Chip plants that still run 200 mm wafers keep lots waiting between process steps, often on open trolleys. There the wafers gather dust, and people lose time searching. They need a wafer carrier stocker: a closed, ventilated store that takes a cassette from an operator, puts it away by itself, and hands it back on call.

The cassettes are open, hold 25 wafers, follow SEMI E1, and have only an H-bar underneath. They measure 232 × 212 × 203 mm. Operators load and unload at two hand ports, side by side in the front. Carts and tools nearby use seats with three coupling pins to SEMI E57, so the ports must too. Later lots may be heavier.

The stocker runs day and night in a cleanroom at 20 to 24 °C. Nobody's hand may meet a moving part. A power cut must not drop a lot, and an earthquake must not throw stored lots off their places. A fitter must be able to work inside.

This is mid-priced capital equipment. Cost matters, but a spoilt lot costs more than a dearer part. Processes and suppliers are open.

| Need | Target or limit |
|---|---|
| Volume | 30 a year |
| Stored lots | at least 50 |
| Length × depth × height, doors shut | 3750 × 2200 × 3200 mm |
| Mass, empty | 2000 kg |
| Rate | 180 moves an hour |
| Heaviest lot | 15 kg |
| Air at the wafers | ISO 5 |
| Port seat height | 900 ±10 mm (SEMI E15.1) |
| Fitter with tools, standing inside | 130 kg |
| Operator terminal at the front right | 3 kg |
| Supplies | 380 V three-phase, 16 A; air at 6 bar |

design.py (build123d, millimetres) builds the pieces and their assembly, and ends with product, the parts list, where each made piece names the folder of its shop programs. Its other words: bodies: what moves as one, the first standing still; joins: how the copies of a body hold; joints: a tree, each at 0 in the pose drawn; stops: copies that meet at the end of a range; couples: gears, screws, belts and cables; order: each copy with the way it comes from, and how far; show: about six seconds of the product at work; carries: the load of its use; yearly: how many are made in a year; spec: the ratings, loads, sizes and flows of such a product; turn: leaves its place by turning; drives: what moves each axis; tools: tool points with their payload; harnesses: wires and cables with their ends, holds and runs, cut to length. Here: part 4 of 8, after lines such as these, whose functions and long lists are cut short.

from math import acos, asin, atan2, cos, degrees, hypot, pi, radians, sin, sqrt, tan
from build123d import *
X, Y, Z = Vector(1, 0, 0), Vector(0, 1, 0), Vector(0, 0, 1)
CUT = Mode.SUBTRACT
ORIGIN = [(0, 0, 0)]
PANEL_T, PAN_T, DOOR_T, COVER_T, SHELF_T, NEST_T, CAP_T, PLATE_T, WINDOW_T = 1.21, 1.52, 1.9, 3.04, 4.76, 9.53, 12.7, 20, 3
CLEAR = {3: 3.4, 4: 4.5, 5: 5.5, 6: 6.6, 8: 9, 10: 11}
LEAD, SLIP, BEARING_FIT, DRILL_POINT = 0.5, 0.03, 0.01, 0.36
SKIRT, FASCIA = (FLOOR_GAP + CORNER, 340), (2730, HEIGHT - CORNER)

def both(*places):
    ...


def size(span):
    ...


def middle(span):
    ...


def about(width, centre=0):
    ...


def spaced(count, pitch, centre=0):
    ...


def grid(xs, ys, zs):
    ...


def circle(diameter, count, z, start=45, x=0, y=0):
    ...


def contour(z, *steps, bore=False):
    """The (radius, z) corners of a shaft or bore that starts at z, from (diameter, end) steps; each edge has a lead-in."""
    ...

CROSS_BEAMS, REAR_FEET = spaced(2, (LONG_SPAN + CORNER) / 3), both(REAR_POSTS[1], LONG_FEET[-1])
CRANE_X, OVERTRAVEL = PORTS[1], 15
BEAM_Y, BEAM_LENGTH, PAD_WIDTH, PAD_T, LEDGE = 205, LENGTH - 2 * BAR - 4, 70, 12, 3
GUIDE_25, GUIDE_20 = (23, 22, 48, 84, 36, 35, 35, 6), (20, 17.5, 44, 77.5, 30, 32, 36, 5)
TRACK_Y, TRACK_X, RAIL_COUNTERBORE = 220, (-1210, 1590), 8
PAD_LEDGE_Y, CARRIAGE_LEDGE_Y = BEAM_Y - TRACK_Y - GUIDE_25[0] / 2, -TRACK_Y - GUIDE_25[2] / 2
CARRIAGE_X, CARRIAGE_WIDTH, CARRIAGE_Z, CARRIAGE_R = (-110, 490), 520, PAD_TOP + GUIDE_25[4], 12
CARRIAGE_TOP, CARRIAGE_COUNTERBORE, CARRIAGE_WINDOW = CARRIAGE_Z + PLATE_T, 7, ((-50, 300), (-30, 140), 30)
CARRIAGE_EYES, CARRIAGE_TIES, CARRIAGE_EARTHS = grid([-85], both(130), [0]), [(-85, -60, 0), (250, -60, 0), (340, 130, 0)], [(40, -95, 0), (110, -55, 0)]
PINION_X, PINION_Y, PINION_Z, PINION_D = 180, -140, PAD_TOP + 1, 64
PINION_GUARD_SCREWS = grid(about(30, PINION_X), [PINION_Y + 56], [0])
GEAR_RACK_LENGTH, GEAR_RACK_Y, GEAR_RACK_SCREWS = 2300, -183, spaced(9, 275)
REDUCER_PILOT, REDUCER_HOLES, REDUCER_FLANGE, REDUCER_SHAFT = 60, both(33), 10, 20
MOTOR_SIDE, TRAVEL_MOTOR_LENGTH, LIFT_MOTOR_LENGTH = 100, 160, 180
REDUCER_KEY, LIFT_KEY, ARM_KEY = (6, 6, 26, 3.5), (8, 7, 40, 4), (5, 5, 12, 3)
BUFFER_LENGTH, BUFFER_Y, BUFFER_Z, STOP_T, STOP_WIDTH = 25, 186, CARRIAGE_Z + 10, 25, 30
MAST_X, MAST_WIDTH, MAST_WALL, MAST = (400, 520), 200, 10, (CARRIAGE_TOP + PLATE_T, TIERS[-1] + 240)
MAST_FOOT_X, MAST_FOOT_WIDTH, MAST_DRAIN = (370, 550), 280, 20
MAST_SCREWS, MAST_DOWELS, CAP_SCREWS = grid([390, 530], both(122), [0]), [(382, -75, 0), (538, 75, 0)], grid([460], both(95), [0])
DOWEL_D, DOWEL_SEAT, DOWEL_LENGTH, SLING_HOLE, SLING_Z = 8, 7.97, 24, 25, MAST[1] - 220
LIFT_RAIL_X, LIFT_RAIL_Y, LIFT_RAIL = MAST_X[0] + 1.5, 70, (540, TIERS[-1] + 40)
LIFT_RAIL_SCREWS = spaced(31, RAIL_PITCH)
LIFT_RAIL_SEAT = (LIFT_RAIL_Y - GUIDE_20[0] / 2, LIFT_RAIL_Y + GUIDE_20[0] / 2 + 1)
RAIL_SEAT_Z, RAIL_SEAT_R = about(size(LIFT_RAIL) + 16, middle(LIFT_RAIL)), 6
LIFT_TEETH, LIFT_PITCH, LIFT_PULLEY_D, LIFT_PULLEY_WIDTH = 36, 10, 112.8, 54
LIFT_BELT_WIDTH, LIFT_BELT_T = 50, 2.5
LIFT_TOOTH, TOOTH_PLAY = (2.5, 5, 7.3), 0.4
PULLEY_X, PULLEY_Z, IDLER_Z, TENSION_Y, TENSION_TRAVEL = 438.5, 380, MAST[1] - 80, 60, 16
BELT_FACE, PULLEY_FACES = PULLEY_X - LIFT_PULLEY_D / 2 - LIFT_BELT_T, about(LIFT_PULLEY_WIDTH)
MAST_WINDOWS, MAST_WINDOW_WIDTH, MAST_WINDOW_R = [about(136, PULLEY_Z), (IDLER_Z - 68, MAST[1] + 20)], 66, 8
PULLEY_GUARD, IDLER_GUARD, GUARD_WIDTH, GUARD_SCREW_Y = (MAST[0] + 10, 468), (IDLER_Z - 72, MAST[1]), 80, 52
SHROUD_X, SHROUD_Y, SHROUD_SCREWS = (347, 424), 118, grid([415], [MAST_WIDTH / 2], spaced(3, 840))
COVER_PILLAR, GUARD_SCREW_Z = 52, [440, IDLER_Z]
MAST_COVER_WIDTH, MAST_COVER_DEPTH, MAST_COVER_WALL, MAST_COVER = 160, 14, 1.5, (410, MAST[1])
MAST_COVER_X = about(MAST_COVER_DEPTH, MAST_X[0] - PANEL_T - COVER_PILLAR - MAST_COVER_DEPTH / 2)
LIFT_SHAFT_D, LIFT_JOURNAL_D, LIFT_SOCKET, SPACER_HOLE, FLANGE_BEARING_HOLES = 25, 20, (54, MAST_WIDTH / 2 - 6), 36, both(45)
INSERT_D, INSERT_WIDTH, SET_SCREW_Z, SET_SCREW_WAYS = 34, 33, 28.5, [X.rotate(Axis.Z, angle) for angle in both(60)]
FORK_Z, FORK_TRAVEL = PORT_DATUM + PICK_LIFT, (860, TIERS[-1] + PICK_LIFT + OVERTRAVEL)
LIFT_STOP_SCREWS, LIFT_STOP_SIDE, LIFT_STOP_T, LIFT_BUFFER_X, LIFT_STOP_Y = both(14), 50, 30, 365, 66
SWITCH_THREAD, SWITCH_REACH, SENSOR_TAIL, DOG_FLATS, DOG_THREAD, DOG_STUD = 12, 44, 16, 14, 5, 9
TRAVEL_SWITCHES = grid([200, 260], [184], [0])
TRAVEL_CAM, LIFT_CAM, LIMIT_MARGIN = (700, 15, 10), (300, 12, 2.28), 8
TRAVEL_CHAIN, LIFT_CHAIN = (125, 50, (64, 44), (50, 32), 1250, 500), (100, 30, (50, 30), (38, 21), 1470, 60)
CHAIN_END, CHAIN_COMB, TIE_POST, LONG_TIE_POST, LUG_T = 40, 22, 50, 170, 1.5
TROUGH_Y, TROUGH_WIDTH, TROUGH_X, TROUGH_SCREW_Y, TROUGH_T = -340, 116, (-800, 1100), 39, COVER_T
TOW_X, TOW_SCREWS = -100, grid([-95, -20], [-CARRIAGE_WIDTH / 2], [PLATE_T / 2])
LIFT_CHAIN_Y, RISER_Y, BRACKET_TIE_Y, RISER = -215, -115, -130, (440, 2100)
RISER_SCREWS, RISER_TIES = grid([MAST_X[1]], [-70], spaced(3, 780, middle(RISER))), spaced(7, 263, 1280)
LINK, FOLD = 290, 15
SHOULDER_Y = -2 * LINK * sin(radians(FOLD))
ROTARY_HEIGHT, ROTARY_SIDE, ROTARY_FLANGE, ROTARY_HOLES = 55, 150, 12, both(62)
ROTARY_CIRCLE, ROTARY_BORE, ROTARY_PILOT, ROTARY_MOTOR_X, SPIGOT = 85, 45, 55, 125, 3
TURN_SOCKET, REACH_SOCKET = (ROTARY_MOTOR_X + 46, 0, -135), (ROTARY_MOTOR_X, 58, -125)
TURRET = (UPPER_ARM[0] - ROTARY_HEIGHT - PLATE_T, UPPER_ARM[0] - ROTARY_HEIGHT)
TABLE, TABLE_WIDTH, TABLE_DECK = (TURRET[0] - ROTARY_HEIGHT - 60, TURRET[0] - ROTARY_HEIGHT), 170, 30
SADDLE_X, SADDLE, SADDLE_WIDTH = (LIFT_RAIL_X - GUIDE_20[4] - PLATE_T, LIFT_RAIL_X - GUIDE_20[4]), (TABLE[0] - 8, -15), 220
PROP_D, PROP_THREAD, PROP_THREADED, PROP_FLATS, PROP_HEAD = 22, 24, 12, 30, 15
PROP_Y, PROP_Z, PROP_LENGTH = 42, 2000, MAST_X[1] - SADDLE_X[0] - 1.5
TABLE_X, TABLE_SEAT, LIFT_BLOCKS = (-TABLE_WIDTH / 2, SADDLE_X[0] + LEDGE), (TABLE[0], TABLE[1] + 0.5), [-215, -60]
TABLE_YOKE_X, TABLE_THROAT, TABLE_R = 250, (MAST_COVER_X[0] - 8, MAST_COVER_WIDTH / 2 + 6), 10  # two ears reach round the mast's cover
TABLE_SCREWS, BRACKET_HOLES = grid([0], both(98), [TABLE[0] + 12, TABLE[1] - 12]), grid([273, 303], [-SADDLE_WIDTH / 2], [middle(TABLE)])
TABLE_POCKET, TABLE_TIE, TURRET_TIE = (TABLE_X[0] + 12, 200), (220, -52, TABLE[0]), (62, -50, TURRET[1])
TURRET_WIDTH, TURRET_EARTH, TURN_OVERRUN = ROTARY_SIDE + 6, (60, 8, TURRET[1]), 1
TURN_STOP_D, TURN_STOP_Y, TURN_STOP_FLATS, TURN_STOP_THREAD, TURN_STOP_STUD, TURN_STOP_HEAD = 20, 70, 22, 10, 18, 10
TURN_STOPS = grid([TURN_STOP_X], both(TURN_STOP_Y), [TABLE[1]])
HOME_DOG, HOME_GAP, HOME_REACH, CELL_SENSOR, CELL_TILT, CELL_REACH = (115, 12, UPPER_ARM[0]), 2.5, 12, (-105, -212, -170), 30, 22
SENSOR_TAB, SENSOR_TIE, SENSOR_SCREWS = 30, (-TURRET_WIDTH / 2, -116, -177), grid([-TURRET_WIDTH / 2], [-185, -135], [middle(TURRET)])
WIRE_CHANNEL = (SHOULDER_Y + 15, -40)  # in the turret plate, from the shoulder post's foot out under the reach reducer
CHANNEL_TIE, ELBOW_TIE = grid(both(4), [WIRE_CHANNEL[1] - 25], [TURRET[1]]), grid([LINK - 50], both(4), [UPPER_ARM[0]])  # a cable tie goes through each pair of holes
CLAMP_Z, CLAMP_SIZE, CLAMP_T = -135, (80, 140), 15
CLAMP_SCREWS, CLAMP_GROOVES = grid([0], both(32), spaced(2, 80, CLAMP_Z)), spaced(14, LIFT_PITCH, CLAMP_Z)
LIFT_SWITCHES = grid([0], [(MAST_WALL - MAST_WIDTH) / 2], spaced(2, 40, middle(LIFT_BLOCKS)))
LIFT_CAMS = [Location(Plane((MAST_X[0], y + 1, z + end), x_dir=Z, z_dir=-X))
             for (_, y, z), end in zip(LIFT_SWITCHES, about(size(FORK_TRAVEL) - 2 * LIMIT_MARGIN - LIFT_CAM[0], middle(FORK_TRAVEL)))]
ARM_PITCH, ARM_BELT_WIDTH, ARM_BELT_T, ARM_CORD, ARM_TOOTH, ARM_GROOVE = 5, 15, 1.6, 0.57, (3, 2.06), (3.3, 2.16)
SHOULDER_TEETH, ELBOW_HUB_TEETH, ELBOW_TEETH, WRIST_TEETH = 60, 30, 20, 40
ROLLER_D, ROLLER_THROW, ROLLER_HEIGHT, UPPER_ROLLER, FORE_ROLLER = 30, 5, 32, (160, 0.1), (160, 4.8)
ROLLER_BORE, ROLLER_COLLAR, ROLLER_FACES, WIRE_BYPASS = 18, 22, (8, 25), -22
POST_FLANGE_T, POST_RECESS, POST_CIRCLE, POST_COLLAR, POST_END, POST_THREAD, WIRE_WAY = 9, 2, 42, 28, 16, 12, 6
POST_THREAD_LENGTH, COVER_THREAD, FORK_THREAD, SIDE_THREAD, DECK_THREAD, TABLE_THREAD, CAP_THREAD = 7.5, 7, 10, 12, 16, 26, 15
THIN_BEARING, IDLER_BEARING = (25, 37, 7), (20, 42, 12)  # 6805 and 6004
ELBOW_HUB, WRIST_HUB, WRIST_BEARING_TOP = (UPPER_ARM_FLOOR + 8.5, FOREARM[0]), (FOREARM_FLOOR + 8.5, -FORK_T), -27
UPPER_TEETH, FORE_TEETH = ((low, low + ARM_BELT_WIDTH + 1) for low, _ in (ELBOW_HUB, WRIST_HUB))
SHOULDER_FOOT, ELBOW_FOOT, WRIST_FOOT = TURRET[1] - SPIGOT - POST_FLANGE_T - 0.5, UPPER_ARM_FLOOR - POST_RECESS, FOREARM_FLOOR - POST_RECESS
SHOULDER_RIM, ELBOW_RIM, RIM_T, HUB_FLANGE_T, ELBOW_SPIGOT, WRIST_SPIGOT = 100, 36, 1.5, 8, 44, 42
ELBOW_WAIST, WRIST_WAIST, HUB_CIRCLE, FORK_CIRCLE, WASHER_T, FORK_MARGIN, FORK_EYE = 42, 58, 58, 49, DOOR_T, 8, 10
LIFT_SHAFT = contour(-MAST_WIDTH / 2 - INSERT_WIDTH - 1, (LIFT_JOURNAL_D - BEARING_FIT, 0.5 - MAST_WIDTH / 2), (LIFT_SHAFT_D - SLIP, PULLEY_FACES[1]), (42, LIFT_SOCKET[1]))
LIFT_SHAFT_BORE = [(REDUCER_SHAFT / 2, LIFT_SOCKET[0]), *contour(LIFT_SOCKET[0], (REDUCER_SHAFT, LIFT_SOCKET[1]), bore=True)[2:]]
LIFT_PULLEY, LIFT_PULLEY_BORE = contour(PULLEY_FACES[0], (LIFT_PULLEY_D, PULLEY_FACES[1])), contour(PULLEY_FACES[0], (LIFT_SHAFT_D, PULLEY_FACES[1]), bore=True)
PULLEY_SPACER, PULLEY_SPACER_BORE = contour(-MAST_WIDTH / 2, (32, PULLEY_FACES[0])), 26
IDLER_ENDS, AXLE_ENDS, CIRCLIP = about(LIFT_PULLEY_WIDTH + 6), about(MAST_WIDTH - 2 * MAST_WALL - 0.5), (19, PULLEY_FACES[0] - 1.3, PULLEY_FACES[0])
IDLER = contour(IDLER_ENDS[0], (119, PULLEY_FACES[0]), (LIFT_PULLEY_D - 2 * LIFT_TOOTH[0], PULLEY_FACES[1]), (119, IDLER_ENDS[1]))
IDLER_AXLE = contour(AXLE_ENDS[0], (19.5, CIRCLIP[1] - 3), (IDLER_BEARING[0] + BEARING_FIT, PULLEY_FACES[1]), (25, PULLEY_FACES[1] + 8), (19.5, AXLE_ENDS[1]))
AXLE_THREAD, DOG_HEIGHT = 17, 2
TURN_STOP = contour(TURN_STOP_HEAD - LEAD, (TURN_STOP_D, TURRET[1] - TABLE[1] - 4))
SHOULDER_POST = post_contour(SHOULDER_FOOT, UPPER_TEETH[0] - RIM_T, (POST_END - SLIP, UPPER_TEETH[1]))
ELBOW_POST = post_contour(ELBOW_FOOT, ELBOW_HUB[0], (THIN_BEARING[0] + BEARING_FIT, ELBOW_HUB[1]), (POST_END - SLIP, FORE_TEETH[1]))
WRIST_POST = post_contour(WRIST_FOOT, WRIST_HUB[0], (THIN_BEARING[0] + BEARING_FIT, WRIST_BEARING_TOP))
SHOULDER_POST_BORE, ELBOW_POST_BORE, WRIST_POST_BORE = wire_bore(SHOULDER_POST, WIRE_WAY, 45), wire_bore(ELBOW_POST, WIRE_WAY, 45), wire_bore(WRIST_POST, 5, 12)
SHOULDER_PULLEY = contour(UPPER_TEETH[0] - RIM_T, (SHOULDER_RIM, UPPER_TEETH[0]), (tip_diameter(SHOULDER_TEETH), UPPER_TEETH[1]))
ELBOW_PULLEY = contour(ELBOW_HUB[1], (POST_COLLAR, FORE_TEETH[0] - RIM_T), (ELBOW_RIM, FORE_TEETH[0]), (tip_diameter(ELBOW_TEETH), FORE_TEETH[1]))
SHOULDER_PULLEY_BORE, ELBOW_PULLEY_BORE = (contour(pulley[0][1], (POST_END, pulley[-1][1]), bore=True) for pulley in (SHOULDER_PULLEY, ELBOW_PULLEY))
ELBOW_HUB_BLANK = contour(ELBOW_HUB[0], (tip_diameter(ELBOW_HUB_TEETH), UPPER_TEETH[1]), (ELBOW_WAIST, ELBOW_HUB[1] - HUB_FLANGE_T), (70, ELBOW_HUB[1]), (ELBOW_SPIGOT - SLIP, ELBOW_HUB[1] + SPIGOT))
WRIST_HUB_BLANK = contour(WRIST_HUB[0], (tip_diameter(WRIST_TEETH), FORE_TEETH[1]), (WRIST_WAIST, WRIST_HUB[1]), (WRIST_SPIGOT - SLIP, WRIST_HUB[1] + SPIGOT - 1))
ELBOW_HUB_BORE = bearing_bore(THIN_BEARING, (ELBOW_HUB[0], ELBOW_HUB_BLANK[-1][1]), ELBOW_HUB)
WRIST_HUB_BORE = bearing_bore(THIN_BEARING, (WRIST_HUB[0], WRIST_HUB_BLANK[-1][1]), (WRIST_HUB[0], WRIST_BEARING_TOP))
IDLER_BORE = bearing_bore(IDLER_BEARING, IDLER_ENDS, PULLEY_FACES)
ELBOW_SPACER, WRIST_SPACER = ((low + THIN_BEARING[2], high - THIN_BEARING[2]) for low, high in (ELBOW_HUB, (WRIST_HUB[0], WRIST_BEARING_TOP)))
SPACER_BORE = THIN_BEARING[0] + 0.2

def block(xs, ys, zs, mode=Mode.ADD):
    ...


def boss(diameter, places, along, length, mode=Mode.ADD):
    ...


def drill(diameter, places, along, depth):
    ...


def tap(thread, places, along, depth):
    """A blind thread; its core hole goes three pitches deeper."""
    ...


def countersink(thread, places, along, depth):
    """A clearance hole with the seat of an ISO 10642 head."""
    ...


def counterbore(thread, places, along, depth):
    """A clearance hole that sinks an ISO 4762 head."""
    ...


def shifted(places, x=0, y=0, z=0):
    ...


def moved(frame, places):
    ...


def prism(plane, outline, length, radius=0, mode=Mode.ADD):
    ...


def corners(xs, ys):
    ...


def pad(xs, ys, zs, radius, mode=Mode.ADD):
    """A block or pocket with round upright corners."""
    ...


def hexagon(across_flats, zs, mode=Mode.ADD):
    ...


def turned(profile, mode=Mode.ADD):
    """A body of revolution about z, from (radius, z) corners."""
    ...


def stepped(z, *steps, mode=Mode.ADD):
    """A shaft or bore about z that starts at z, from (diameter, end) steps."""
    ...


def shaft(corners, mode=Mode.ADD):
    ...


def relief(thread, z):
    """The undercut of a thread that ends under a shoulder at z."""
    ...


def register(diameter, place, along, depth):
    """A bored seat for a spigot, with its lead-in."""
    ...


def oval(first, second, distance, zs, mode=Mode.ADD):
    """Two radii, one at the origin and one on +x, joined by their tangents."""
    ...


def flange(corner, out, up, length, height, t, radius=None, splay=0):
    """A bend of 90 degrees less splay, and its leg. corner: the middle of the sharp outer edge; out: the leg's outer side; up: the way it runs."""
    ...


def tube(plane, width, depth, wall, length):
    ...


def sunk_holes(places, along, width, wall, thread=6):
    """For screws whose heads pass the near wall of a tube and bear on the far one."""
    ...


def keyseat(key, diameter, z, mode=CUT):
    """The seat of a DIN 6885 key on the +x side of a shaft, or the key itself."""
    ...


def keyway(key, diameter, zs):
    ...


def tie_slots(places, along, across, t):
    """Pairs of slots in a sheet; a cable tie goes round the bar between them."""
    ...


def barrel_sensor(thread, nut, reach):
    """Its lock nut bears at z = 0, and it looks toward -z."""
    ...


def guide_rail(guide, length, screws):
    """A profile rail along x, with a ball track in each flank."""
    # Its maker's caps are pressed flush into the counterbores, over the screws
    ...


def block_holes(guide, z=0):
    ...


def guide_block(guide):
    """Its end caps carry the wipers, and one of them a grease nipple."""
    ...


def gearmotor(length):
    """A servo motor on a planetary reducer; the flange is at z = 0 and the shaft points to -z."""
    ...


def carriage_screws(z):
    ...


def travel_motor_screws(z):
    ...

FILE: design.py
def make_gear_rack():  # rack and pinion are drawn to their pitch lines, without teeth
    with BuildPart() as piece:
        block(about(GEAR_RACK_LENGTH), (-11, PINION_Y - PINION_D / 2 - GEAR_RACK_Y - 0.2), (0, 20))
        drill(CLEAR[6], grid(GEAR_RACK_SCREWS, [0], [0]), Z, 20)
        drill(11, grid(GEAR_RACK_SCREWS, [0], [20]), -Z, RAIL_COUNTERBORE)
    return piece.part


def make_travel_pinion():
    with BuildPart() as piece:
        stepped(0, (PINION_D, 20), (44, 31))
        drill(REDUCER_SHAFT, ORIGIN, Z, 31)
        keyway(REDUCER_KEY, REDUCER_SHAFT, (0, 31))
    return piece.part


def make_travel_motor():
    with BuildPart() as piece:
        gearmotor(TRAVEL_MOTOR_LENGTH)
    return piece.part


def reducer_shaft(length):
    stepped(-length, (REDUCER_SHAFT, 20), (40, 30))
    keyseat(REDUCER_KEY, REDUCER_SHAFT, 15 - length, Mode.ADD)


def make_travel_motor_shaft():
    with BuildPart() as piece:
        reducer_shaft(CARRIAGE_TOP - PINION_Z)
        boss(26, [(0, 0, PINION_Z + 31 - CARRIAGE_TOP)], Z, 12)
        drill(6, [(0, 0, PINION_Z - CARRIAGE_TOP)], Z, 16)
    return piece.part


def carriage_outline():
    (x0, x1), tail, y, neck = CARRIAGE_X, MAST_FOOT_X[1], CARRIAGE_WIDTH / 2, MAST_FOOT_WIDTH / 2
    return [(x0, -y), (x1, -y), (x1, -neck), (tail, -neck), (tail, neck), (x1, neck), (x1, y), (x0, y)]


def make_carriage():  # the front blocks lie against its ledge; eye bolts go in its M10 holes
    with BuildPart() as piece:
        prism(Plane.XY.offset(-LEDGE), carriage_outline(), PLATE_T + LEDGE, CARRIAGE_R)
        block((CARRIAGE_X[0], MAST_FOOT_X[1]), (CARRIAGE_LEDGE_Y, CARRIAGE_WIDTH / 2), (-LEDGE, 0), CUT)
        pad(*CARRIAGE_WINDOW[:2], (0, PLATE_T), CARRIAGE_WINDOW[2], CUT)
        drill(CLEAR[6], carriage_screws(0), Z, PLATE_T)
        drill(11, carriage_screws(PLATE_T), -Z, CARRIAGE_COUNTERBORE)
        register(REDUCER_PILOT, (PINION_X, PINION_Y, PLATE_T), -Z, PLATE_T)
        drill(5, PINION_GUARD_SCREWS, Z, PLATE_T)
        drill(6, [*travel_motor_screws(0), *CARRIAGE_TIES, *CARRIAGE_EARTHS], Z, PLATE_T)
        drill(10, MAST_SCREWS + CARRIAGE_EYES, Z, PLATE_T)
        drill(SWITCH_THREAD, TRAVEL_SWITCHES, Z, PLATE_T)
        drill(DOWEL_SEAT, MAST_DOWELS, Z, PLATE_T)
        tap(6, TOW_SCREWS, Y, SIDE_THREAD)
    return piece.part


def make_dowel():
    with BuildPart() as piece:
        shaft(contour(0, (DOWEL_D, DOWEL_LENGTH)))
    return piece.part


def make_pinion_guard():  # it also catches the pinion's grease; z from the carriage's underside
    with BuildPart() as piece:
        t, xs, back, floor, reach = DOOR_T, about(90, PINION_X), PINION_Y + 42, PINION_Z - 11 - CARRIAGE_Z, 70
        width, zs = size(xs) - 4 * t, (floor + 2 * t, -2 * t)
        block(about(width, PINION_X), (back - t, back), zs)
        flange((PINION_X, back, floor), -Z, -Y, width, reach, t)
        flange((PINION_X, back - t, 0), Z, Y, width, 24, t)
        for x, out in zip(xs, (-X, X)):
            flange((x, back, middle(zs)), out, -Y, size(zs), reach, t)
        drill(CLEAR[5], PINION_GUARD_SCREWS, -Z, t)
    return piece.part


def hexagon_stud(flats, height, thread, length):
    hexagon(flats, (0, height))
    shaft(contour(-length, (thread, LEAD)))
    relief(thread, 0)


def cam_screws(cam, places, z=0):
    return [point for place in places for point in moved(place, grid(both(0.35 * cam[0]), [0], [z]))]


def switch_cam(cam, thread):
    length, width, height = cam
    block(about(length), about(width), (0, height))
    countersink(thread, cam_screws(cam, [HOME], height), -Z, height)


def make_travel_cam():
    with BuildPart() as piece:
        switch_cam(TRAVEL_CAM, 5)
    return piece.part


def make_lift_cam():
    with BuildPart() as piece:
        switch_cam(LIFT_CAM, 3)
    return piece.part


def make_home_dog():
    with BuildPart() as piece:
        hexagon_stud(DOG_FLATS, DOG_HEIGHT, DOG_THREAD, DOG_STUD)
    return piece.part


def make_buffer():
    with BuildPart() as piece:
        turned([(0, -15), (4, -15), (4, 0), (15, 0), (15, 15), (12, BUFFER_LENGTH), (0, BUFFER_LENGTH)])
    return piece.part


# ---- Crane: cable ways

def chain_screws(chain, way):
    """A chain's bend is centred on the origin and bulges toward +x. way: -1 for the fixed run, below, and 1 for the moving run."""
    radius, _, (width, height), *_ = chain
    return grid([-chain[4 + (way > 0)] - CHAIN_END / 2], about(width), [way * radius - height / 2])


def chain_comb(chain, way):
    return -chain[4 + (way > 0)] - CHAIN_END - CHAIN_COMB, 0, way * chain[0]


def chain_run(chain, way):
    """Straight links, and the end bracket with its threaded inserts and strain-relief bar."""
    radius, pitch, (width, height), (room, clear), *_ = chain
    length, z, comb = chain[4 + (way > 0)], way * radius, chain_comb(chain, way)[0]
    block((-length, 0), about(width), about(height, z))
    block((-length - CHAIN_END, -length), about(width + 12), about(height, z))
    block((comb - 6, -length), about(12), (z - clear / 2 - 3, z - clear / 2))
    block((comb, 0), about(room), about(clear, z), CUT)
    drill(5, chain_screws(chain, way), Z, 12)
    chain_links(chain, [Pos(x, 0, z) for x in spaced(round(length / pitch), pitch, -length / 2)])


def chain_links(chain, places):
    """The window between two cross bars, and the pivot in each side plate."""
    _, pitch, (width, height), (room, _), *_ = chain
    with Locations(*places):
        Box(0.6 * pitch, room, height + 4, mode=CUT)
        Cylinder(height / 6, width, rotation=(90, 0, 0), mode=CUT)


def chain_bend(chain):
    radius, pitch, outer, inner, *_ = chain
    with BuildSketch(Plane.YZ) as face, Locations((0, radius)):
        Rectangle(*outer)
        Rectangle(*inner, mode=CUT)
    revolve(face.sketch, Axis.Y, 180)
    count = round(pi * radius / pitch)
    chain_links(chain, [Rot(0, angle, 0) * Pos(0, 0, radius) for angle in spaced(count, 180 / count, 90)])


def make_travel_chain_run():
    with BuildPart() as piece:
        chain_run(TRAVEL_CHAIN, -1)
    return piece.part


def make_travel_chain_loop():
    with BuildPart() as piece:
        chain_bend(TRAVEL_CHAIN)
        chain_run(TRAVEL_CHAIN, 1)
    return piece.part


def make_lift_chain_run():
    with BuildPart() as piece:
        chain_run(LIFT_CHAIN, -1)
    return piece.part


def make_lift_chain_loop():
    with BuildPart() as piece:
        chain_bend(LIFT_CHAIN)
        chain_run(LIFT_CHAIN, 1)
    return piece.part


def travel_chain_place():
    radius, _, (_, height), *_, moving = TRAVEL_CHAIN
    return Pos(TOW_X + moving, TROUGH_Y, SKIRT[0] + TROUGH_T + height / 2 + radius)


def lift_chain_place():
    radius, _, (_, height), *_, moving = LIFT_CHAIN
    return facing((MAST_X[1] - height / 2 - radius, LIFT_CHAIN_Y, FORK_Z + middle(TABLE) - CHAIN_END / 2 - moving), -X, -Z)

def make_chain_trough():
    with BuildPart() as piece:
        block(TROUGH_X, about(TROUGH_WIDTH - 4 * TROUGH_T), (0, TROUGH_T))
        for side in (-1, 1):
            flange((middle(TROUGH_X), side * TROUGH_WIDTH / 2, 0), side * Y, Z, size(TROUGH_X), 45, TROUGH_T)
        anchor = shifted(moved(travel_chain_place(), chain_screws(TRAVEL_CHAIN, -1)), CRANE_X, -TROUGH_Y, -SKIRT[0])
        drill(CLEAR[5], anchor + grid(CROSS_BEAMS, [TROUGH_SCREW_Y], [TROUGH_T]), -Z, TROUGH_T)
    return piece.part


def make_tow_arm():  # it carries the moving end of the travel chain; z from the carriage's underside
    with BuildPart() as piece:
        t, edge, screws = COVER_T, -CARRIAGE_WIDTH / 2, shifted(moved(travel_chain_place(), chain_screws(TRAVEL_CHAIN, 1)), z=-CARRIAGE_Z)
        x, y, top = screws[0]
        prism(Plane.XZ.offset(-edge), [(CARRIAGE_X[0], 0), (-5, 0), (-5, PLATE_T), (x + 30, top - 25), (x + 30, top - 2 * t), (x - 30, top - 2 * t), (x - 30, 50)], t)
        flange((x, edge, top), Z, -Y, 60, edge - y + 10, t)
        drill(CLEAR[6], TOW_SCREWS, -Y, t)
        drill(CLEAR[5], screws, -Z, t)
    return piece.part


def make_riser_tray():  # the cables climb it beside the mast, and the lift chain hangs from its top
    with BuildPart() as piece:
        t, x, edge = DOOR_T, MAST_X[1], LIFT_CHAIN_Y - 42
        block((x, x + t), (edge + 2 * t, -50), RISER)
        flange((x + t, edge, middle(RISER)), -Y, -X, size(RISER), 35, t)
        drill(CLEAR[5], RISER_SCREWS + moved(lift_chain_place(), chain_screws(LIFT_CHAIN, -1)), X, t)
        tie_slots(grid([x], [RISER_Y], RISER_TIES), X, Y, t)
        with Locations(*moved(lift_chain_place(), [chain_comb(LIFT_CHAIN, -1)])):  # room to tie the cables to the chain's comb
            Box(2 * LIFT_CHAIN[2][1], CHAIN_END, CHAIN_END, mode=CUT)
    return piece.part


def make_chain_bracket():  # it carries the moving end of the lift chain; z from the fork's top
    with BuildPart() as piece:
        t, side, screws = COVER_T, -SADDLE_WIDTH / 2, shifted(moved(lift_chain_place(), chain_screws(LIFT_CHAIN, 1)), z=-FORK_Z)
        x, z = screws[0][0], middle(TABLE)
        block((BRACKET_HOLES[0][0] - 12, x - t), (side - t, side), about(50, z))
        flange((x + t, side, z), X, -Y, 50, side - LIFT_CHAIN_Y + 35, t)
        drill(CLEAR[6], BRACKET_HOLES, -Y, t)
        drill(CLEAR[5], screws, X, t)
        tie_slots([(x, BRACKET_TIE_Y, z)], X, Y, t)
    return piece.part


def tie_post(height):
    """The cables lie along x on its bar."""
    stepped(-10, (6, 0), (10, height - 8))
    hexagon(13, (0, 6))
    block(about(16), about(10), (height - 8, height))
    block(about(8), about(10), (height - 5.5, height - 2.5), CUT)


def make_tie_post():
    with BuildPart() as piece:
        tie_post(TIE_POST)
    return piece.part


def make_long_tie_post():
    with BuildPart() as piece:
        tie_post(LONG_TIE_POST)
    return piece.part


# ---- Crane: mast and lift

def lift_stop_heights():
    """The faces that the lift's buffers stand on."""
    return FORK_TRAVEL[0] + SADDLE[0] - BUFFER_LENGTH, FORK_TRAVEL[1] + SADDLE[1] + BUFFER_LENGTH


def lift_stop_screws(x):
    low, high = lift_stop_heights()
    return shifted(grid([x], LIFT_STOP_SCREWS, [low - LIFT_STOP_T / 2, high + LIFT_STOP_T / 2]), y=LIFT_STOP_Y)


def lift_rail_screws(x):
    return shifted(grid([x], both(LIFT_RAIL_Y), LIFT_RAIL_SCREWS), z=middle(LIFT_RAIL))


def lift_motor_screws(y):
    return shifted(grid(REDUCER_HOLES, [y], REDUCER_HOLES), PULLEY_X, 0, PULLEY_Z)


def shroud_screws(side):
    return [(x, side * y, z + middle(LIFT_RAIL)) for x, y, z in SHROUD_SCREWS]


def rail_seats():
    return [LIFT_RAIL_SEAT, (-LIFT_RAIL_SEAT[1], -LIFT_RAIL_SEAT[0])]


def flange_bearing_screws(y):
    return shifted(grid([PULLEY_X], [y], FLANGE_BEARING_HOLES), z=PULLEY_Z)


def saddle_screws(x):
    return [(x, y + across, z + along) for _, y, z in grid([0], both(LIFT_RAIL_Y), LIFT_BLOCKS) for along, across, _ in block_holes(GUIDE_20)]


def make_mast():  # the belt returns inside it; a bar through the sling holes lifts it
    with BuildPart() as piece:
        side, half = MAST_WIDTH / 2, MAST_WINDOW_WIDTH / 2
        block(MAST_X, about(MAST_WIDTH), MAST)
        block(about(size(MAST_X) - 2 * MAST_WALL, middle(MAST_X)), about(MAST_WIDTH - 2 * MAST_WALL), MAST, CUT)
        for ys in rail_seats():
            prism(Plane.YZ.offset(MAST_X[0]), corners(ys, RAIL_SEAT_Z), LIFT_RAIL_X - MAST_X[0], RAIL_SEAT_R, CUT)
        for zs in MAST_WINDOWS:
            prism(Plane.YZ.offset(MAST_X[0]), corners((-half, half), zs), MAST_WALL, MAST_WINDOW_R, CUT)
        drill(5, lift_rail_screws(MAST_X[0]) + guard_screws(MAST_X[0]), X, MAST_WALL)
        drill(8, lift_stop_screws(MAST_X[0]), X, MAST_WALL)
        tap(3, cam_screws(LIFT_CAM, LIFT_CAMS), X, COVER_THREAD)
        drill(5, RISER_SCREWS, -X, MAST_WALL)
        drill(5, shroud_screws(-1), Y, MAST_WIDTH)
        register(REDUCER_PILOT, (PULLEY_X, side, PULLEY_Z), -Y, MAST_WALL)
        tap(6, lift_motor_screws(side), -Y, MAST_WALL + 2)
        drill(SPACER_HOLE, [(PULLEY_X, -side, PULLEY_Z)], Y, MAST_WALL)
        drill(10, flange_bearing_screws(-side), Y, MAST_WALL)
        drill(SLING_HOLE, [(PULLEY_X, -side, SLING_Z)], Y, MAST_WIDTH)
        drill(PROP_THREAD, [(middle(MAST_X), side, PROP_Z)], -Y, MAST_WALL)
        drill(PROP_D + 0.5, [(MAST_X[0], PROP_Y, PROP_Z)], X, MAST_WALL)
        drill(PROP_THREAD + 0.5, [(MAST_X[1], PROP_Y, PROP_Z)], -X, MAST_WALL)
        tap(5, shifted(CAP_SCREWS, z=MAST[1]), -Z, CAP_THREAD)
        with BuildSketch(Plane.XZ), Locations((PULLEY_X, IDLER_Z)):
            SlotCenterToCenter(TENSION_TRAVEL, CLEAR[8], rotation=90)
        extrude(amount=side, both=True, mode=CUT)
    return piece.part


def make_mast_foot():
    with BuildPart() as piece:
        pad(MAST_FOOT_X, about(MAST_FOOT_WIDTH), (0, PLATE_T), 12)
        drill(CLEAR[10], MAST_SCREWS, Z, PLATE_T)
        drill(DOWEL_D + SLIP, MAST_DOWELS, Z, PLATE_T)
        drill(MAST_DRAIN, [(middle(MAST_X), 0, 0)], Z, PLATE_T)
    return piece.part


def make_mast_cap():
    with BuildPart() as piece:
        pad(MAST_X, about(MAST_WIDTH + 10), (0, CAP_T), 4)
        drill(CLEAR[5], CAP_SCREWS, Z, CAP_T)
        drill(CLEAR[8], grid([PULLEY_X], both(TENSION_Y), [0]), Z, CAP_T)
    return piece.part


def make_lift_rail():
    with BuildPart() as piece:
        guide_rail(GUIDE_20, size(LIFT_RAIL), LIFT_RAIL_SCREWS)
    return piece.part


def make_lift_block():
    with BuildPart() as piece:
        guide_block(GUIDE_20)
    return piece.part


def make_lift_stop():
    with BuildPart() as piece:
        block((MAST_X[0] - LIFT_STOP_SIDE, MAST_X[0]), about(LIFT_STOP_SIDE), about(LIFT_STOP_T))
        counterbore(8, grid([MAST_X[0] - LIFT_STOP_SIDE], LIFT_STOP_SCREWS, [0]), X, LIFT_STOP_SIDE)
        drill(8, [(LIFT_BUFFER_X, 0, -LIFT_STOP_T / 2)], Z, LIFT_STOP_T)
    return piece.part


def make_lift_prop():  # it holds the loaded table without the belt while a fitter is under it
    with BuildPart() as piece:
        hexagon(PROP_FLATS, (0, PROP_HEAD))
        shaft(contour(-PROP_LENGTH, (PROP_D, -PROP_THREADED), (PROP_THREAD, LEAD)))
        relief(PROP_THREAD, 0)
    return piece.part


def guard_screws(x):
    return grid([x], both(GUARD_SCREW_Y), GUARD_SCREW_Z)


def belt_guard(zs):
    """It covers the nips, and keeps the belts' dust in the mast."""
    t, front, half = PANEL_T, BELT_FACE - 6, GUARD_WIDTH / 2
    block((front, front + t), about(GUARD_WIDTH - 4 * t), zs)
    for side in (-1, 1):
        flange((front, side * half, middle(zs)), side * Y, X, size(zs), MAST_X[0] - front - 2 * t, t)
        flange((MAST_X[0], side * (half - t), middle(zs)), X, side * Y, size(zs), 22, t)
    drill(CLEAR[5], guard_screws(MAST_X[0]), -X, t)


def make_pulley_guard():
    with BuildPart() as piece:
        belt_guard(PULLEY_GUARD)
    return piece.part


def make_idler_guard():
    with BuildPart() as piece:
        belt_guard(IDLER_GUARD)
    return piece.part


def make_mast_cover():  # behind it, the falling air takes the dust of belt and guides down past the lowest wafer
    with BuildPart() as piece:
        tube(Plane((middle(MAST_COVER_X), 0, MAST_COVER[0])), MAST_COVER_DEPTH, MAST_COVER_WIDTH, MAST_COVER_WALL, size(MAST_COVER))
        sunk_holes(guard_screws(MAST_COVER_X[0]), X, MAST_COVER_DEPTH, MAST_COVER_WALL, 5)
    return piece.part


def make_cover_pillar():
    with BuildPart() as piece:
        hexagon(10, (0, COVER_PILLAR))
        boss(5, ORIGIN, -Z, 10)
        drill(5, [(0, 0, COVER_PILLAR)], -Z, 10)
    return piece.part


def make_mast_shroud():  # it keeps the guides' grease and the belt's dust from the racks; z from the middle of the rails
    with BuildPart() as piece:
        t, side, step, length = DOOR_T, MAST_WIDTH / 2, MAST_X[0] + DOOR_T, size(LIFT_RAIL)
        block((SHROUD_X[0], step - 2 * t), (SHROUD_Y - t, SHROUD_Y), about(length))
        flange((step, SHROUD_Y, 0), X, -Y, length, SHROUD_Y - side - 2 * t, t)
        flange((step - t, side, 0), -Y, X, length, SHROUD_X[1] - step + t, t)
        drill(CLEAR[5], SHROUD_SCREWS, Y, t)
    return piece.part


def make_lift_motor():
    with BuildPart() as piece:
        gearmotor(LIFT_MOTOR_LENGTH)
    return piece.part


def make_lift_motor_shaft():
    with BuildPart() as piece:
        reducer_shaft(44)
    return piece.part


def make_lift_shaft():  # z from the middle of the pulley, toward the motor
    with BuildPart() as piece:
        shaft(LIFT_SHAFT)
        shaft(LIFT_SHAFT_BORE, CUT)
        keyway(REDUCER_KEY, REDUCER_SHAFT, LIFT_SOCKET)
        keyseat(LIFT_KEY, LIFT_SHAFT_D, 0)
    return piece.part


def make_key():
    with BuildPart() as piece:
        keyseat(LIFT_KEY, LIFT_SHAFT_D, 0, Mode.ADD)
    return piece.part


def lift_tooth(root, play=0):
    """The corners of an AT10 tooth, or with play of its groove, that points to -x from the face at x = root."""
    height, tip, foot = LIFT_TOOTH
    flank = [(root, (foot + play) / 2), (root - height, (tip + play) / 2)]
    return [(x, -y) for x, y in flank] + flank[::-1]


def make_lift_pulley():
    with BuildPart() as piece:
        shaft(LIFT_PULLEY)
        shaft(LIFT_PULLEY_BORE, CUT)
        keyway(LIFT_KEY, LIFT_SHAFT_D, PULLEY_FACES)
        with BuildSketch(), PolarLocations(0, LIFT_TEETH):
            Polygon(*lift_tooth(LIFT_PULLEY_D / 2, TOOTH_PLAY), align=None)
        extrude(amount=LIFT_PULLEY_WIDTH / 2, both=True, mode=CUT)
    return piece.part


def make_pulley_spacer():
    with BuildPart() as piece:
        shaft(PULLEY_SPACER)
        drill(PULLEY_SPACER_BORE, ORIGIN, -Z, MAST_WIDTH / 2)
    return piece.part


def make_flange_bearing_housing():
    with BuildPart() as piece:
        with BuildSketch():
            Circle(30)
            with Locations(*grid([0], FLANGE_BEARING_HOLES, [0])):
                Circle(11.5)
            make_hull()
        extrude(amount=11)
        boss(58, ORIGIN, Z, 25.4)
        drill(INSERT_D + 0.06, ORIGIN, Z, INSERT_WIDTH)
        drill(12, grid([0], FLANGE_BEARING_HOLES, [0]), Z, 11)
    return piece.part


def set_screws(radius):
    """The place of each at this radius, and its way out."""
    return [(tuple(way * radius + SET_SCREW_Z * Z), way) for way in SET_SCREW_WAYS]


def make_flange_bearing_ring():
    with BuildPart() as piece:
        boss(INSERT_D, ORIGIN, Z, INSERT_WIDTH)
        drill(LIFT_JOURNAL_D, ORIGIN, Z, INSERT_WIDTH)
        for place, way in set_screws(0):
            drill(6, [place], way, INSERT_D)
    return piece.part


def make_idler():  # the tips of the belt's teeth run on its plain rim
    with BuildPart() as piece:
        shaft(IDLER)
        shaft(IDLER_BORE, CUT)
    return piece.part


def make_idler_axle():  # two screws from the mast's cap draw it up to tension the belt, and two through the mast's sides clamp it
    with BuildPart() as piece:
        shaft(IDLER_AXLE)
        turned(corners((CIRCLIP[0] / 2, CIRCLIP[0]), CIRCLIP[1:]), CUT)  # groove to DIN 471
        drill(8, grid([0], [-10], both(TENSION_Y)), Y, 20)
        for end, way in zip(AXLE_ENDS, (Z, -Z)):
            tap(8, [(0, 0, end)], way, AXLE_THREAD)
    return piece.part


def make_circlip():
    with BuildPart() as piece:
        boss(23.2, [(-0.5, 0, 0)], Z, 1.2)
        block((8, 13.5), about(10), (0, 1.2))
        drill(CIRCLIP[0], ORIGIN, Z, 1.2)
        drill(2, grid([11.4], both(3), [0]), Z, 1.2)
        block((0, 14), about(2), (0, 1.2), CUT)
    return piece.part


def bearing_ring(inside, outside, width):
    boss(outside, ORIGIN, Z, width)
    drill(inside, ORIGIN, Z, width)


def make_idler_bearing_inner():
    with BuildPart() as piece:
        bearing_ring(IDLER_BEARING[0], 27, IDLER_BEARING[2])
    return piece.part


def make_idler_bearing_outer():
    with BuildPart() as piece:
        bearing_ring(27.1, *IDLER_BEARING[1:])
    return piece.part


def belt_line(wheels, lift=0):
    """The edges of the line that lies lift outside a belt's cords. wheels: (x, y, pitch radius), counter-clockwise; a roller on the belt's back has a negative radius."""
    normals = [atan2(v - y, u - x) - acos((r - s) / hypot(u - x, v - y)) for (x, y, r), (u, v, s) in zip(wheels, wheels[1:] + wheels[:1])]
    arcs = []
    for (x, y, r), on, off in zip(wheels, normals[-1:] + normals, normals):
        wrap = (off - on) % (2 * pi) - 2 * pi * (r < 0)
        arcs.append([(x + (r + lift) * cos(a), y + (r + lift) * sin(a)) for a in (on, on + wrap / 2, off)])
    return [edge for arc, after in zip(arcs, arcs[1:] + arcs[:1]) for edge in (Edge.make_three_point_arc(*arc), Edge.make_line(arc[2], after[0]))]


def tooth_places(wheels, pitch):
    """On the cords, from where they run onto the first wheel, each with its x pointing out of the belt."""
    edges, places, along = belt_line(wheels), [], 0
    length = sum(edge.length for edge in edges)
    step = length / round(length / pitch)
    for edge in edges:
        while along < edge.length - 0.001:
            way = edge % (along / edge.length)
            places.append(Location(edge @ (along / edge.length), degrees(atan2(-way.X, way.Y))))
            along += step
        along = max(0, along - edge.length)
    return places


def belt(wheels, pitch, back, tooth, zs):
    """back: how far the belt's back lies outside its cords; tooth: its corners, with the crown between them if it is round."""
    teeth, inside = [moved(place, tooth) for place in tooth_places(wheels, pitch)], []
    for (foot, *tip, heel), after in zip(teeth, teeth[1:] + teeth[:1]):
        crown = Edge.make_line(*tip) if len(tip) == 2 else Edge.make_three_point_arc(*tip)
        inside += [Edge.make_line(foot, tip[0]), crown, Edge.make_line(tip[-1], heel), Edge.make_line(heel, after[0])]
    extrude(Pos(0, 0, zs[0]) * Face(Wire(belt_line(wheels, back)), [Wire(inside)]), size(zs), dir=Z, clean=False)


def make_lift_belt():
    radius = LIFT_TEETH * LIFT_PITCH / (2 * pi)
    cord = radius - LIFT_PULLEY_D / 2
    with BuildPart() as piece:
        belt([(0, 0, radius), (IDLER_Z - PULLEY_Z, 0, radius)], LIFT_PITCH, LIFT_BELT_T - cord, lift_tooth(-cord), about(LIFT_BELT_WIDTH))
    return piece.part


def make_saddle():  # the lift table stands on the lower flank of its slot
    with BuildPart() as piece:
        prism(Plane.YZ.offset(SADDLE_X[0]), corners(about(SADDLE_WIDTH), SADDLE), PLATE_T, 6)
        prism(Plane.YZ.offset(SADDLE_X[1]), corners(about(CLAMP_SIZE[0]), about(CLAMP_SIZE[1], CLAMP_Z)), BELT_FACE - SADDLE_X[1], 3)
        block((SADDLE_X[0], TABLE_X[1]), about(SADDLE_WIDTH), TABLE_SEAT, CUT)
        counterbore(5, saddle_screws(SADDLE_X[0]), X, PLATE_T)
        drill(CLEAR[8], shifted(TABLE_SCREWS, SADDLE_X[0]), X, PLATE_T)
        counterbore(6, shifted(CLAMP_SCREWS, SADDLE_X[0]), X, BELT_FACE - SADDLE_X[0])
        drill(SWITCH_THREAD, shifted(LIFT_SWITCHES, SADDLE_X[0]), X, PLATE_T)
    return piece.part


def clamp_grooves():  # outlines as (z, x); flanks of 30 degrees
    depth, floor = LIFT_TOOTH[0], (LIFT_TOOTH[1] + TOOTH_PLAY) / 2
    mouth = floor + depth / sqrt(3)
    return [[(z - mouth, 0), (z + mouth, 0), (z + floor, depth), (z - floor, depth)] for z in CLAMP_GROOVES]


def make_belt_clamp():  # it squeezes both ends of the lift belt against the saddle, seven teeth of each
    with BuildPart() as piece:
        block((0, CLAMP_T), about(CLAMP_SIZE[0]), about(CLAMP_SIZE[1], CLAMP_Z))
        for groove in clamp_grooves():
            prism(Plane.ZX.offset(-CLAMP_SIZE[0] / 2), groove, CLAMP_SIZE[0], mode=CUT)
        drill(6, CLAMP_SCREWS, X, CLAMP_T)
    return piece.part


# ---- Crane: table, turret and arm

def rotary_case(motor_side, motor_length):
    """A hollow rotary reducer that stands on z = 0; its motor hangs beside it on +x."""
    top = ROTARY_HEIGHT - 5
    pad(about(ROTARY_SIDE), about(ROTARY_SIDE), (0, ROTARY_FLANGE), 8)
    oval(72, 44, ROTARY_MOTOR_X, (0, top))
    pad(about(motor_side, ROTARY_MOTOR_X), about(motor_side), (-motor_length, 0), 8)
    boss(ROTARY_PILOT - SLIP, ORIGIN, -Z, SPIGOT)
    stepped(-SPIGOT, (ROTARY_BORE, 15), (110.06, top), mode=CUT)
    drill(CLEAR[8], grid(ROTARY_HOLES, ROTARY_HOLES, [0]), Z, ROTARY_FLANGE)
    drill(20, grid(ROTARY_HOLES, ROTARY_HOLES, [ROTARY_FLANGE]), Z, top)


def rotary_output():
    stepped(15, (110, ROTARY_HEIGHT), (ROTARY_PILOT - SLIP, ROTARY_HEIGHT + SPIGOT))
    drill(ROTARY_BORE, ORIGIN, Z, ROTARY_HEIGHT + SPIGOT)
    drill(6, circle(ROTARY_CIRCLE, 4, ROTARY_HEIGHT), -Z, 14)


def rotary_screws(y, z):
    return shifted(grid(ROTARY_HOLES, ROTARY_HOLES, [z]), y=y)


def make_lift_table():
    with BuildPart() as piece:
        (nose, root), (throat, ear), side, flank = TABLE_X, TABLE_THROAT, TABLE_WIDTH / 2, SADDLE_WIDTH / 2
        half = [(throat, ear), (root, ear), (root, flank), (TABLE_YOKE_X, flank), (TABLE_YOKE_X, side), (nose, side)]
        with BuildSketch(Plane.XY.offset(TABLE[0])) as face:
            Polygon(*half, *((x, -y) for x, y in half[::-1]), align=None)
            fillet(face.vertices().filter_by_position(Axis.X, nose - 1, throat + 1), TABLE_R)
        extrude(amount=size(TABLE), dir=Z)
        pad(TABLE_POCKET, about(TABLE_WIDTH - 24), (TABLE[0], TABLE[1] - TABLE_DECK), 12, CUT)
        pad((ROTARY_MOTOR_X - 35, TURN_SOCKET[0] + 5), about(70), TABLE, 12, CUT)
        register(ROTARY_PILOT, (0, 0, TABLE[1]), -Z, TABLE_DECK)
        tap(8, rotary_screws(0, TABLE[1]), -Z, DECK_THREAD)
        tap(8, shifted(TABLE_SCREWS, TABLE_X[1]), -X, TABLE_THREAD)
        tap(6, BRACKET_HOLES, Y, SIDE_THREAD)
        tap(6, [TABLE_TIE], Z, SIDE_THREAD)
        tap(TURN_STOP_THREAD, TURN_STOPS, -Z, TURN_STOP_STUD + 3)
    return piece.part


def make_turn_stop():
    with BuildPart() as piece:
        hexagon_stud(TURN_STOP_FLATS, TURN_STOP_HEAD, TURN_STOP_THREAD, TURN_STOP_STUD)
        shaft(TURN_STOP)
    return piece.part


def make_turn_reducer():
    with BuildPart() as piece:
        rotary_case(60, 165)
        boss(20, [TURN_SOCKET], -X, 18)
    return piece.part


def make_turn_output():
    with BuildPart() as piece:
        rotary_output()
    return piece.part


def make_reach_reducer():
    with BuildPart() as piece:
        rotary_case(80, 185)
        boss(20, [REACH_SOCKET], -Z, 32)
        boss(18, shifted([REACH_SOCKET], z=-21), -Y, 20)
    return piece.part


def make_reach_output():
    with BuildPart() as piece:
        rotary_output()
    return piece.part


def post_screws(z, x=LINK, y=0, start=0):
    return circle(POST_CIRCLE, 3, z, start, x, y)


def make_turret_plate():
    with BuildPart() as piece:
        half, front = TURRET_WIDTH / 2, SHOULDER_Y - TURRET_WIDTH / 2
        prism(Plane.XY.offset(TURRET[0]), [(-half, front), (half, front), (half, 20), (35, 65), (-35, 65), (-half, 20)], PLATE_T, 12)
        register(ROTARY_PILOT, (0, 0, TURRET[0]), Z, PLATE_T)
        register(ROTARY_PILOT, (0, SHOULDER_Y, TURRET[1]), -Z, TURRET[1] - SHOULDER_FOOT)
        with BuildSketch(Plane.XY.offset(SHOULDER_FOOT)), Locations((0, middle(WIRE_CHANNEL))):
            SlotOverall(size(WIRE_CHANNEL), WIRE_WAY, rotation=90)
        extrude(amount=PLATE_T, mode=CUT)
        drill(CLEAR[6], circle(ROTARY_CIRCLE, 4, TURRET[0]), Z, PLATE_T)
        drill(8, rotary_screws(SHOULDER_Y, TURRET[0]), Z, PLATE_T)
        drill(6, [TURRET_TIE, TURRET_EARTH], -Z, PLATE_T)
        drill(CLEAR[4], CHANNEL_TIE, -Z, PLATE_T)
        tap(5, SENSOR_SCREWS, X, SIDE_THREAD)
        countersink(5, post_screws(TURRET[0], 0, SHOULDER_Y, -90), Z, PLATE_T)
    return piece.part


def sensor_seats():
    """For the home switch and the cell sensor: where its lock nut bears, and the way it looks."""
    dog = Vector(HOME_DOG).rotate(Axis.Z, 180 - FOLD) + SHOULDER_Y * Y
    return [(dog - (DOG_HEIGHT + HOME_GAP + HOME_REACH) * Z, Z), (Vector(CELL_SENSOR), (-Y).rotate(Axis.X, -CELL_TILT))]


def sensor_bracket_blank():
    with BuildPart() as piece:
        t, side, rear, outline = COVER_T, -TURRET_WIDTH / 2, SENSOR_TIE[1] + 12, []
        for seat, way in sensor_seats():
            corner = Vector(side, seat.Y, seat.Z) + t * way
            flange(corner, way, -X, SENSOR_TAB, side - seat.X + SENSOR_TAB / 2, t)
            outline += [tuple(corner - 2 * t * way + along * X.cross(way))[1:] for along in about(SENSOR_TAB)]
        prism(Plane.YZ.offset(side), [*outline, (outline[-1][0] + 15, TURRET[0]), (rear, TURRET[0]), (rear, SENSOR_TIE[2] + 14)], -t)
        tie_slots([SENSOR_TIE], -X, Z, t)
        drill(CLEAR[5], SENSOR_SCREWS, -X, t)
    return piece.part


def make_sensor_bracket():
    blank = sensor_bracket_blank()
    with BuildPart() as piece:
        add(blank)
        for seat, way in sensor_seats():
            drill(SWITCH_THREAD, [seat], way, COVER_T)
    return piece.part


def make_home_switch():
    with BuildPart() as piece:
        barrel_sensor(SWITCH_THREAD, 17, HOME_REACH)
    return piece.part


def make_cell_sensor():
    with BuildPart() as piece:
        barrel_sensor(SWITCH_THREAD, 17, CELL_REACH)
    return piece.part


def arm_post(outside, bore):
    """A fixed hollow axle; the fork sensor's wires leave its bore by a groove under the flange, toward -x."""
    foot = outside[0][1]
    shaft(outside)
    shaft(bore, CUT)
    block((-ROTARY_PILOT / 2, 0), about(WIRE_WAY), (foot, foot + WIRE_WAY), CUT)
    drill(5, post_screws(foot, 0), Z, POST_FLANGE_T)


def make_shoulder_post():
    with BuildPart() as piece:
        arm_post(SHOULDER_POST, SHOULDER_POST_BORE)
        keyseat(ARM_KEY, POST_END, middle(UPPER_TEETH))
    return piece.part


def make_elbow_post():
    with BuildPart() as piece:
        arm_post(ELBOW_POST, ELBOW_POST_BORE)
        keyseat(ARM_KEY, POST_END, middle(FORE_TEETH))
    return piece.part


def make_wrist_post():
    with BuildPart() as piece:
        arm_post(WRIST_POST, WRIST_POST_BORE)
    return piece.part


def make_arm_key():
    with BuildPart() as piece:
        keyseat(ARM_KEY, POST_END, 0, Mode.ADD)
    return piece.part


def make_post_nut():
    with BuildPart() as piece:
        hexagon(18, (0, 6))
        drill(POST_THREAD, ORIGIN, Z, 6)
    return piece.part


def arm_wheels(fixed, driven, roller):
    return [(0, 0, fixed * ARM_PITCH / (2 * pi)), (LINK, 0, driven * ARM_PITCH / (2 * pi)), (*roller, ARM_CORD - ARM_BELT_T - ROLLER_D / 2)]


UPPER_WHEELS, FORE_WHEELS = arm_wheels(SHOULDER_TEETH, ELBOW_HUB_TEETH, UPPER_ROLLER), arm_wheels(ELBOW_TEETH, WRIST_TEETH, FORE_ROLLER)


def belt_grooves(wheels, k, turn, zs):
    """HTD 5M grooves in step with the belt's teeth on its wheel k, which stands turned by turn in its link."""
    x, _, radius = wheels[k]
    tooth = min((place.position for place in tooth_places(wheels, ARM_PITCH)), key=lambda point: point.X * (-1) ** k)
    (width, depth), tip = ARM_GROOVE, radius - ARM_CORD
    with BuildSketch(Plane.XY.offset(zs[0])) as face:
        with PolarLocations(tip, round(2 * pi * radius / ARM_PITCH), degrees(atan2(tooth.Y, tooth.X - x)) - turn):
            SlotOverall(2 * depth, width)
    extrude(face.sketch, size(zs), mode=CUT)


def fixed_pulley(outside, bore):
    shaft(outside)
    shaft(bore, CUT)
    keyway(ARM_KEY, POST_END, (bore[0][1], bore[-1][1]))


def make_shoulder_pulley():
    with BuildPart() as piece:
        fixed_pulley(SHOULDER_PULLEY, SHOULDER_PULLEY_BORE)
        belt_grooves(UPPER_WHEELS, 0, FOLD + 90, UPPER_TEETH)
    return piece.part


def make_elbow_pulley():
    with BuildPart() as piece:
        fixed_pulley(ELBOW_PULLEY, ELBOW_PULLEY_BORE)
        belt_grooves(FORE_WHEELS, 0, 180 - 2 * FOLD, FORE_TEETH)
    return piece.part


def make_elbow_hub():
    with BuildPart() as piece:
        shaft(ELBOW_HUB_BLANK)
        shaft(ELBOW_HUB_BORE, CUT)
        belt_grooves(UPPER_WHEELS, 1, 2 * FOLD - 180, UPPER_TEETH)
        drill(5, circle(HUB_CIRCLE, 4, ELBOW_HUB[1]), -Z, HUB_FLANGE_T)
    return piece.part


def make_wrist_hub():
    with BuildPart() as piece:
        shaft(WRIST_HUB_BLANK)
        shaft(WRIST_HUB_BORE, CUT)
        belt_grooves(FORE_WHEELS, 1, -FOLD, FORE_TEETH)
        tap(4, circle(FORK_CIRCLE, 4, WRIST_HUB[1]), -Z, FORK_THREAD)
    return piece.part


def make_arm_bearing_inner():
    with BuildPart() as piece:
        bearing_ring(THIN_BEARING[0], 28.8, THIN_BEARING[2])
    return piece.part

def make_arm_bearing_outer():
    with BuildPart() as piece:
        bearing_ring(28.9, *THIN_BEARING[1:])
    return piece.part


def make_elbow_spacer():
    with BuildPart() as piece:
        bearing_ring(SPACER_BORE, POST_COLLAR, size(ELBOW_SPACER))
    return piece.part


def make_wrist_spacer():
    with BuildPart() as piece:
        bearing_ring(SPACER_BORE, POST_COLLAR, size(WRIST_SPACER))
    return piece.part


def make_end_washer():
    with BuildPart() as piece:
        bearing_ring(CLEAR[6], 28, WASHER_T)
    return piece.part


def make_shoulder_flange():  # the upper flange of its pulley
    with BuildPart() as piece:
        bearing_ring(POST_THREAD + 0.3, SHOULDER_RIM, WASHER_T)
    return piece.part


def make_elbow_flange():
    with BuildPart() as piece:
        bearing_ring(POST_THREAD + 0.3, ELBOW_RIM, WASHER_T)
    return piece.part


def make_wrist_washer():
    with BuildPart() as piece:
        bearing_ring(POST_THREAD + 0.3, POST_COLLAR, WASHER_T)
    return piece.part


def make_tension_eccentric():  # it is turned about its screw until the belt is taut, and then clamped
    with BuildPart() as piece:
        low, high = ROLLER_FACES
        stepped(0, (ROLLER_COLLAR, low - 0.05), (ROLLER_BORE, high + 0.05), (ROLLER_COLLAR, high + 2))
        hexagon(19, (high + 2, ROLLER_HEIGHT))
        drill(CLEAR[5], [(ROLLER_THROW, 0, 0)], Z, ROLLER_HEIGHT)
    return piece.part


def make_tension_roller():
    with BuildPart() as piece:
        turned(corners((ROLLER_BORE / 2 + SLIP, ROLLER_D / 2), ROLLER_FACES))
    return piece.part
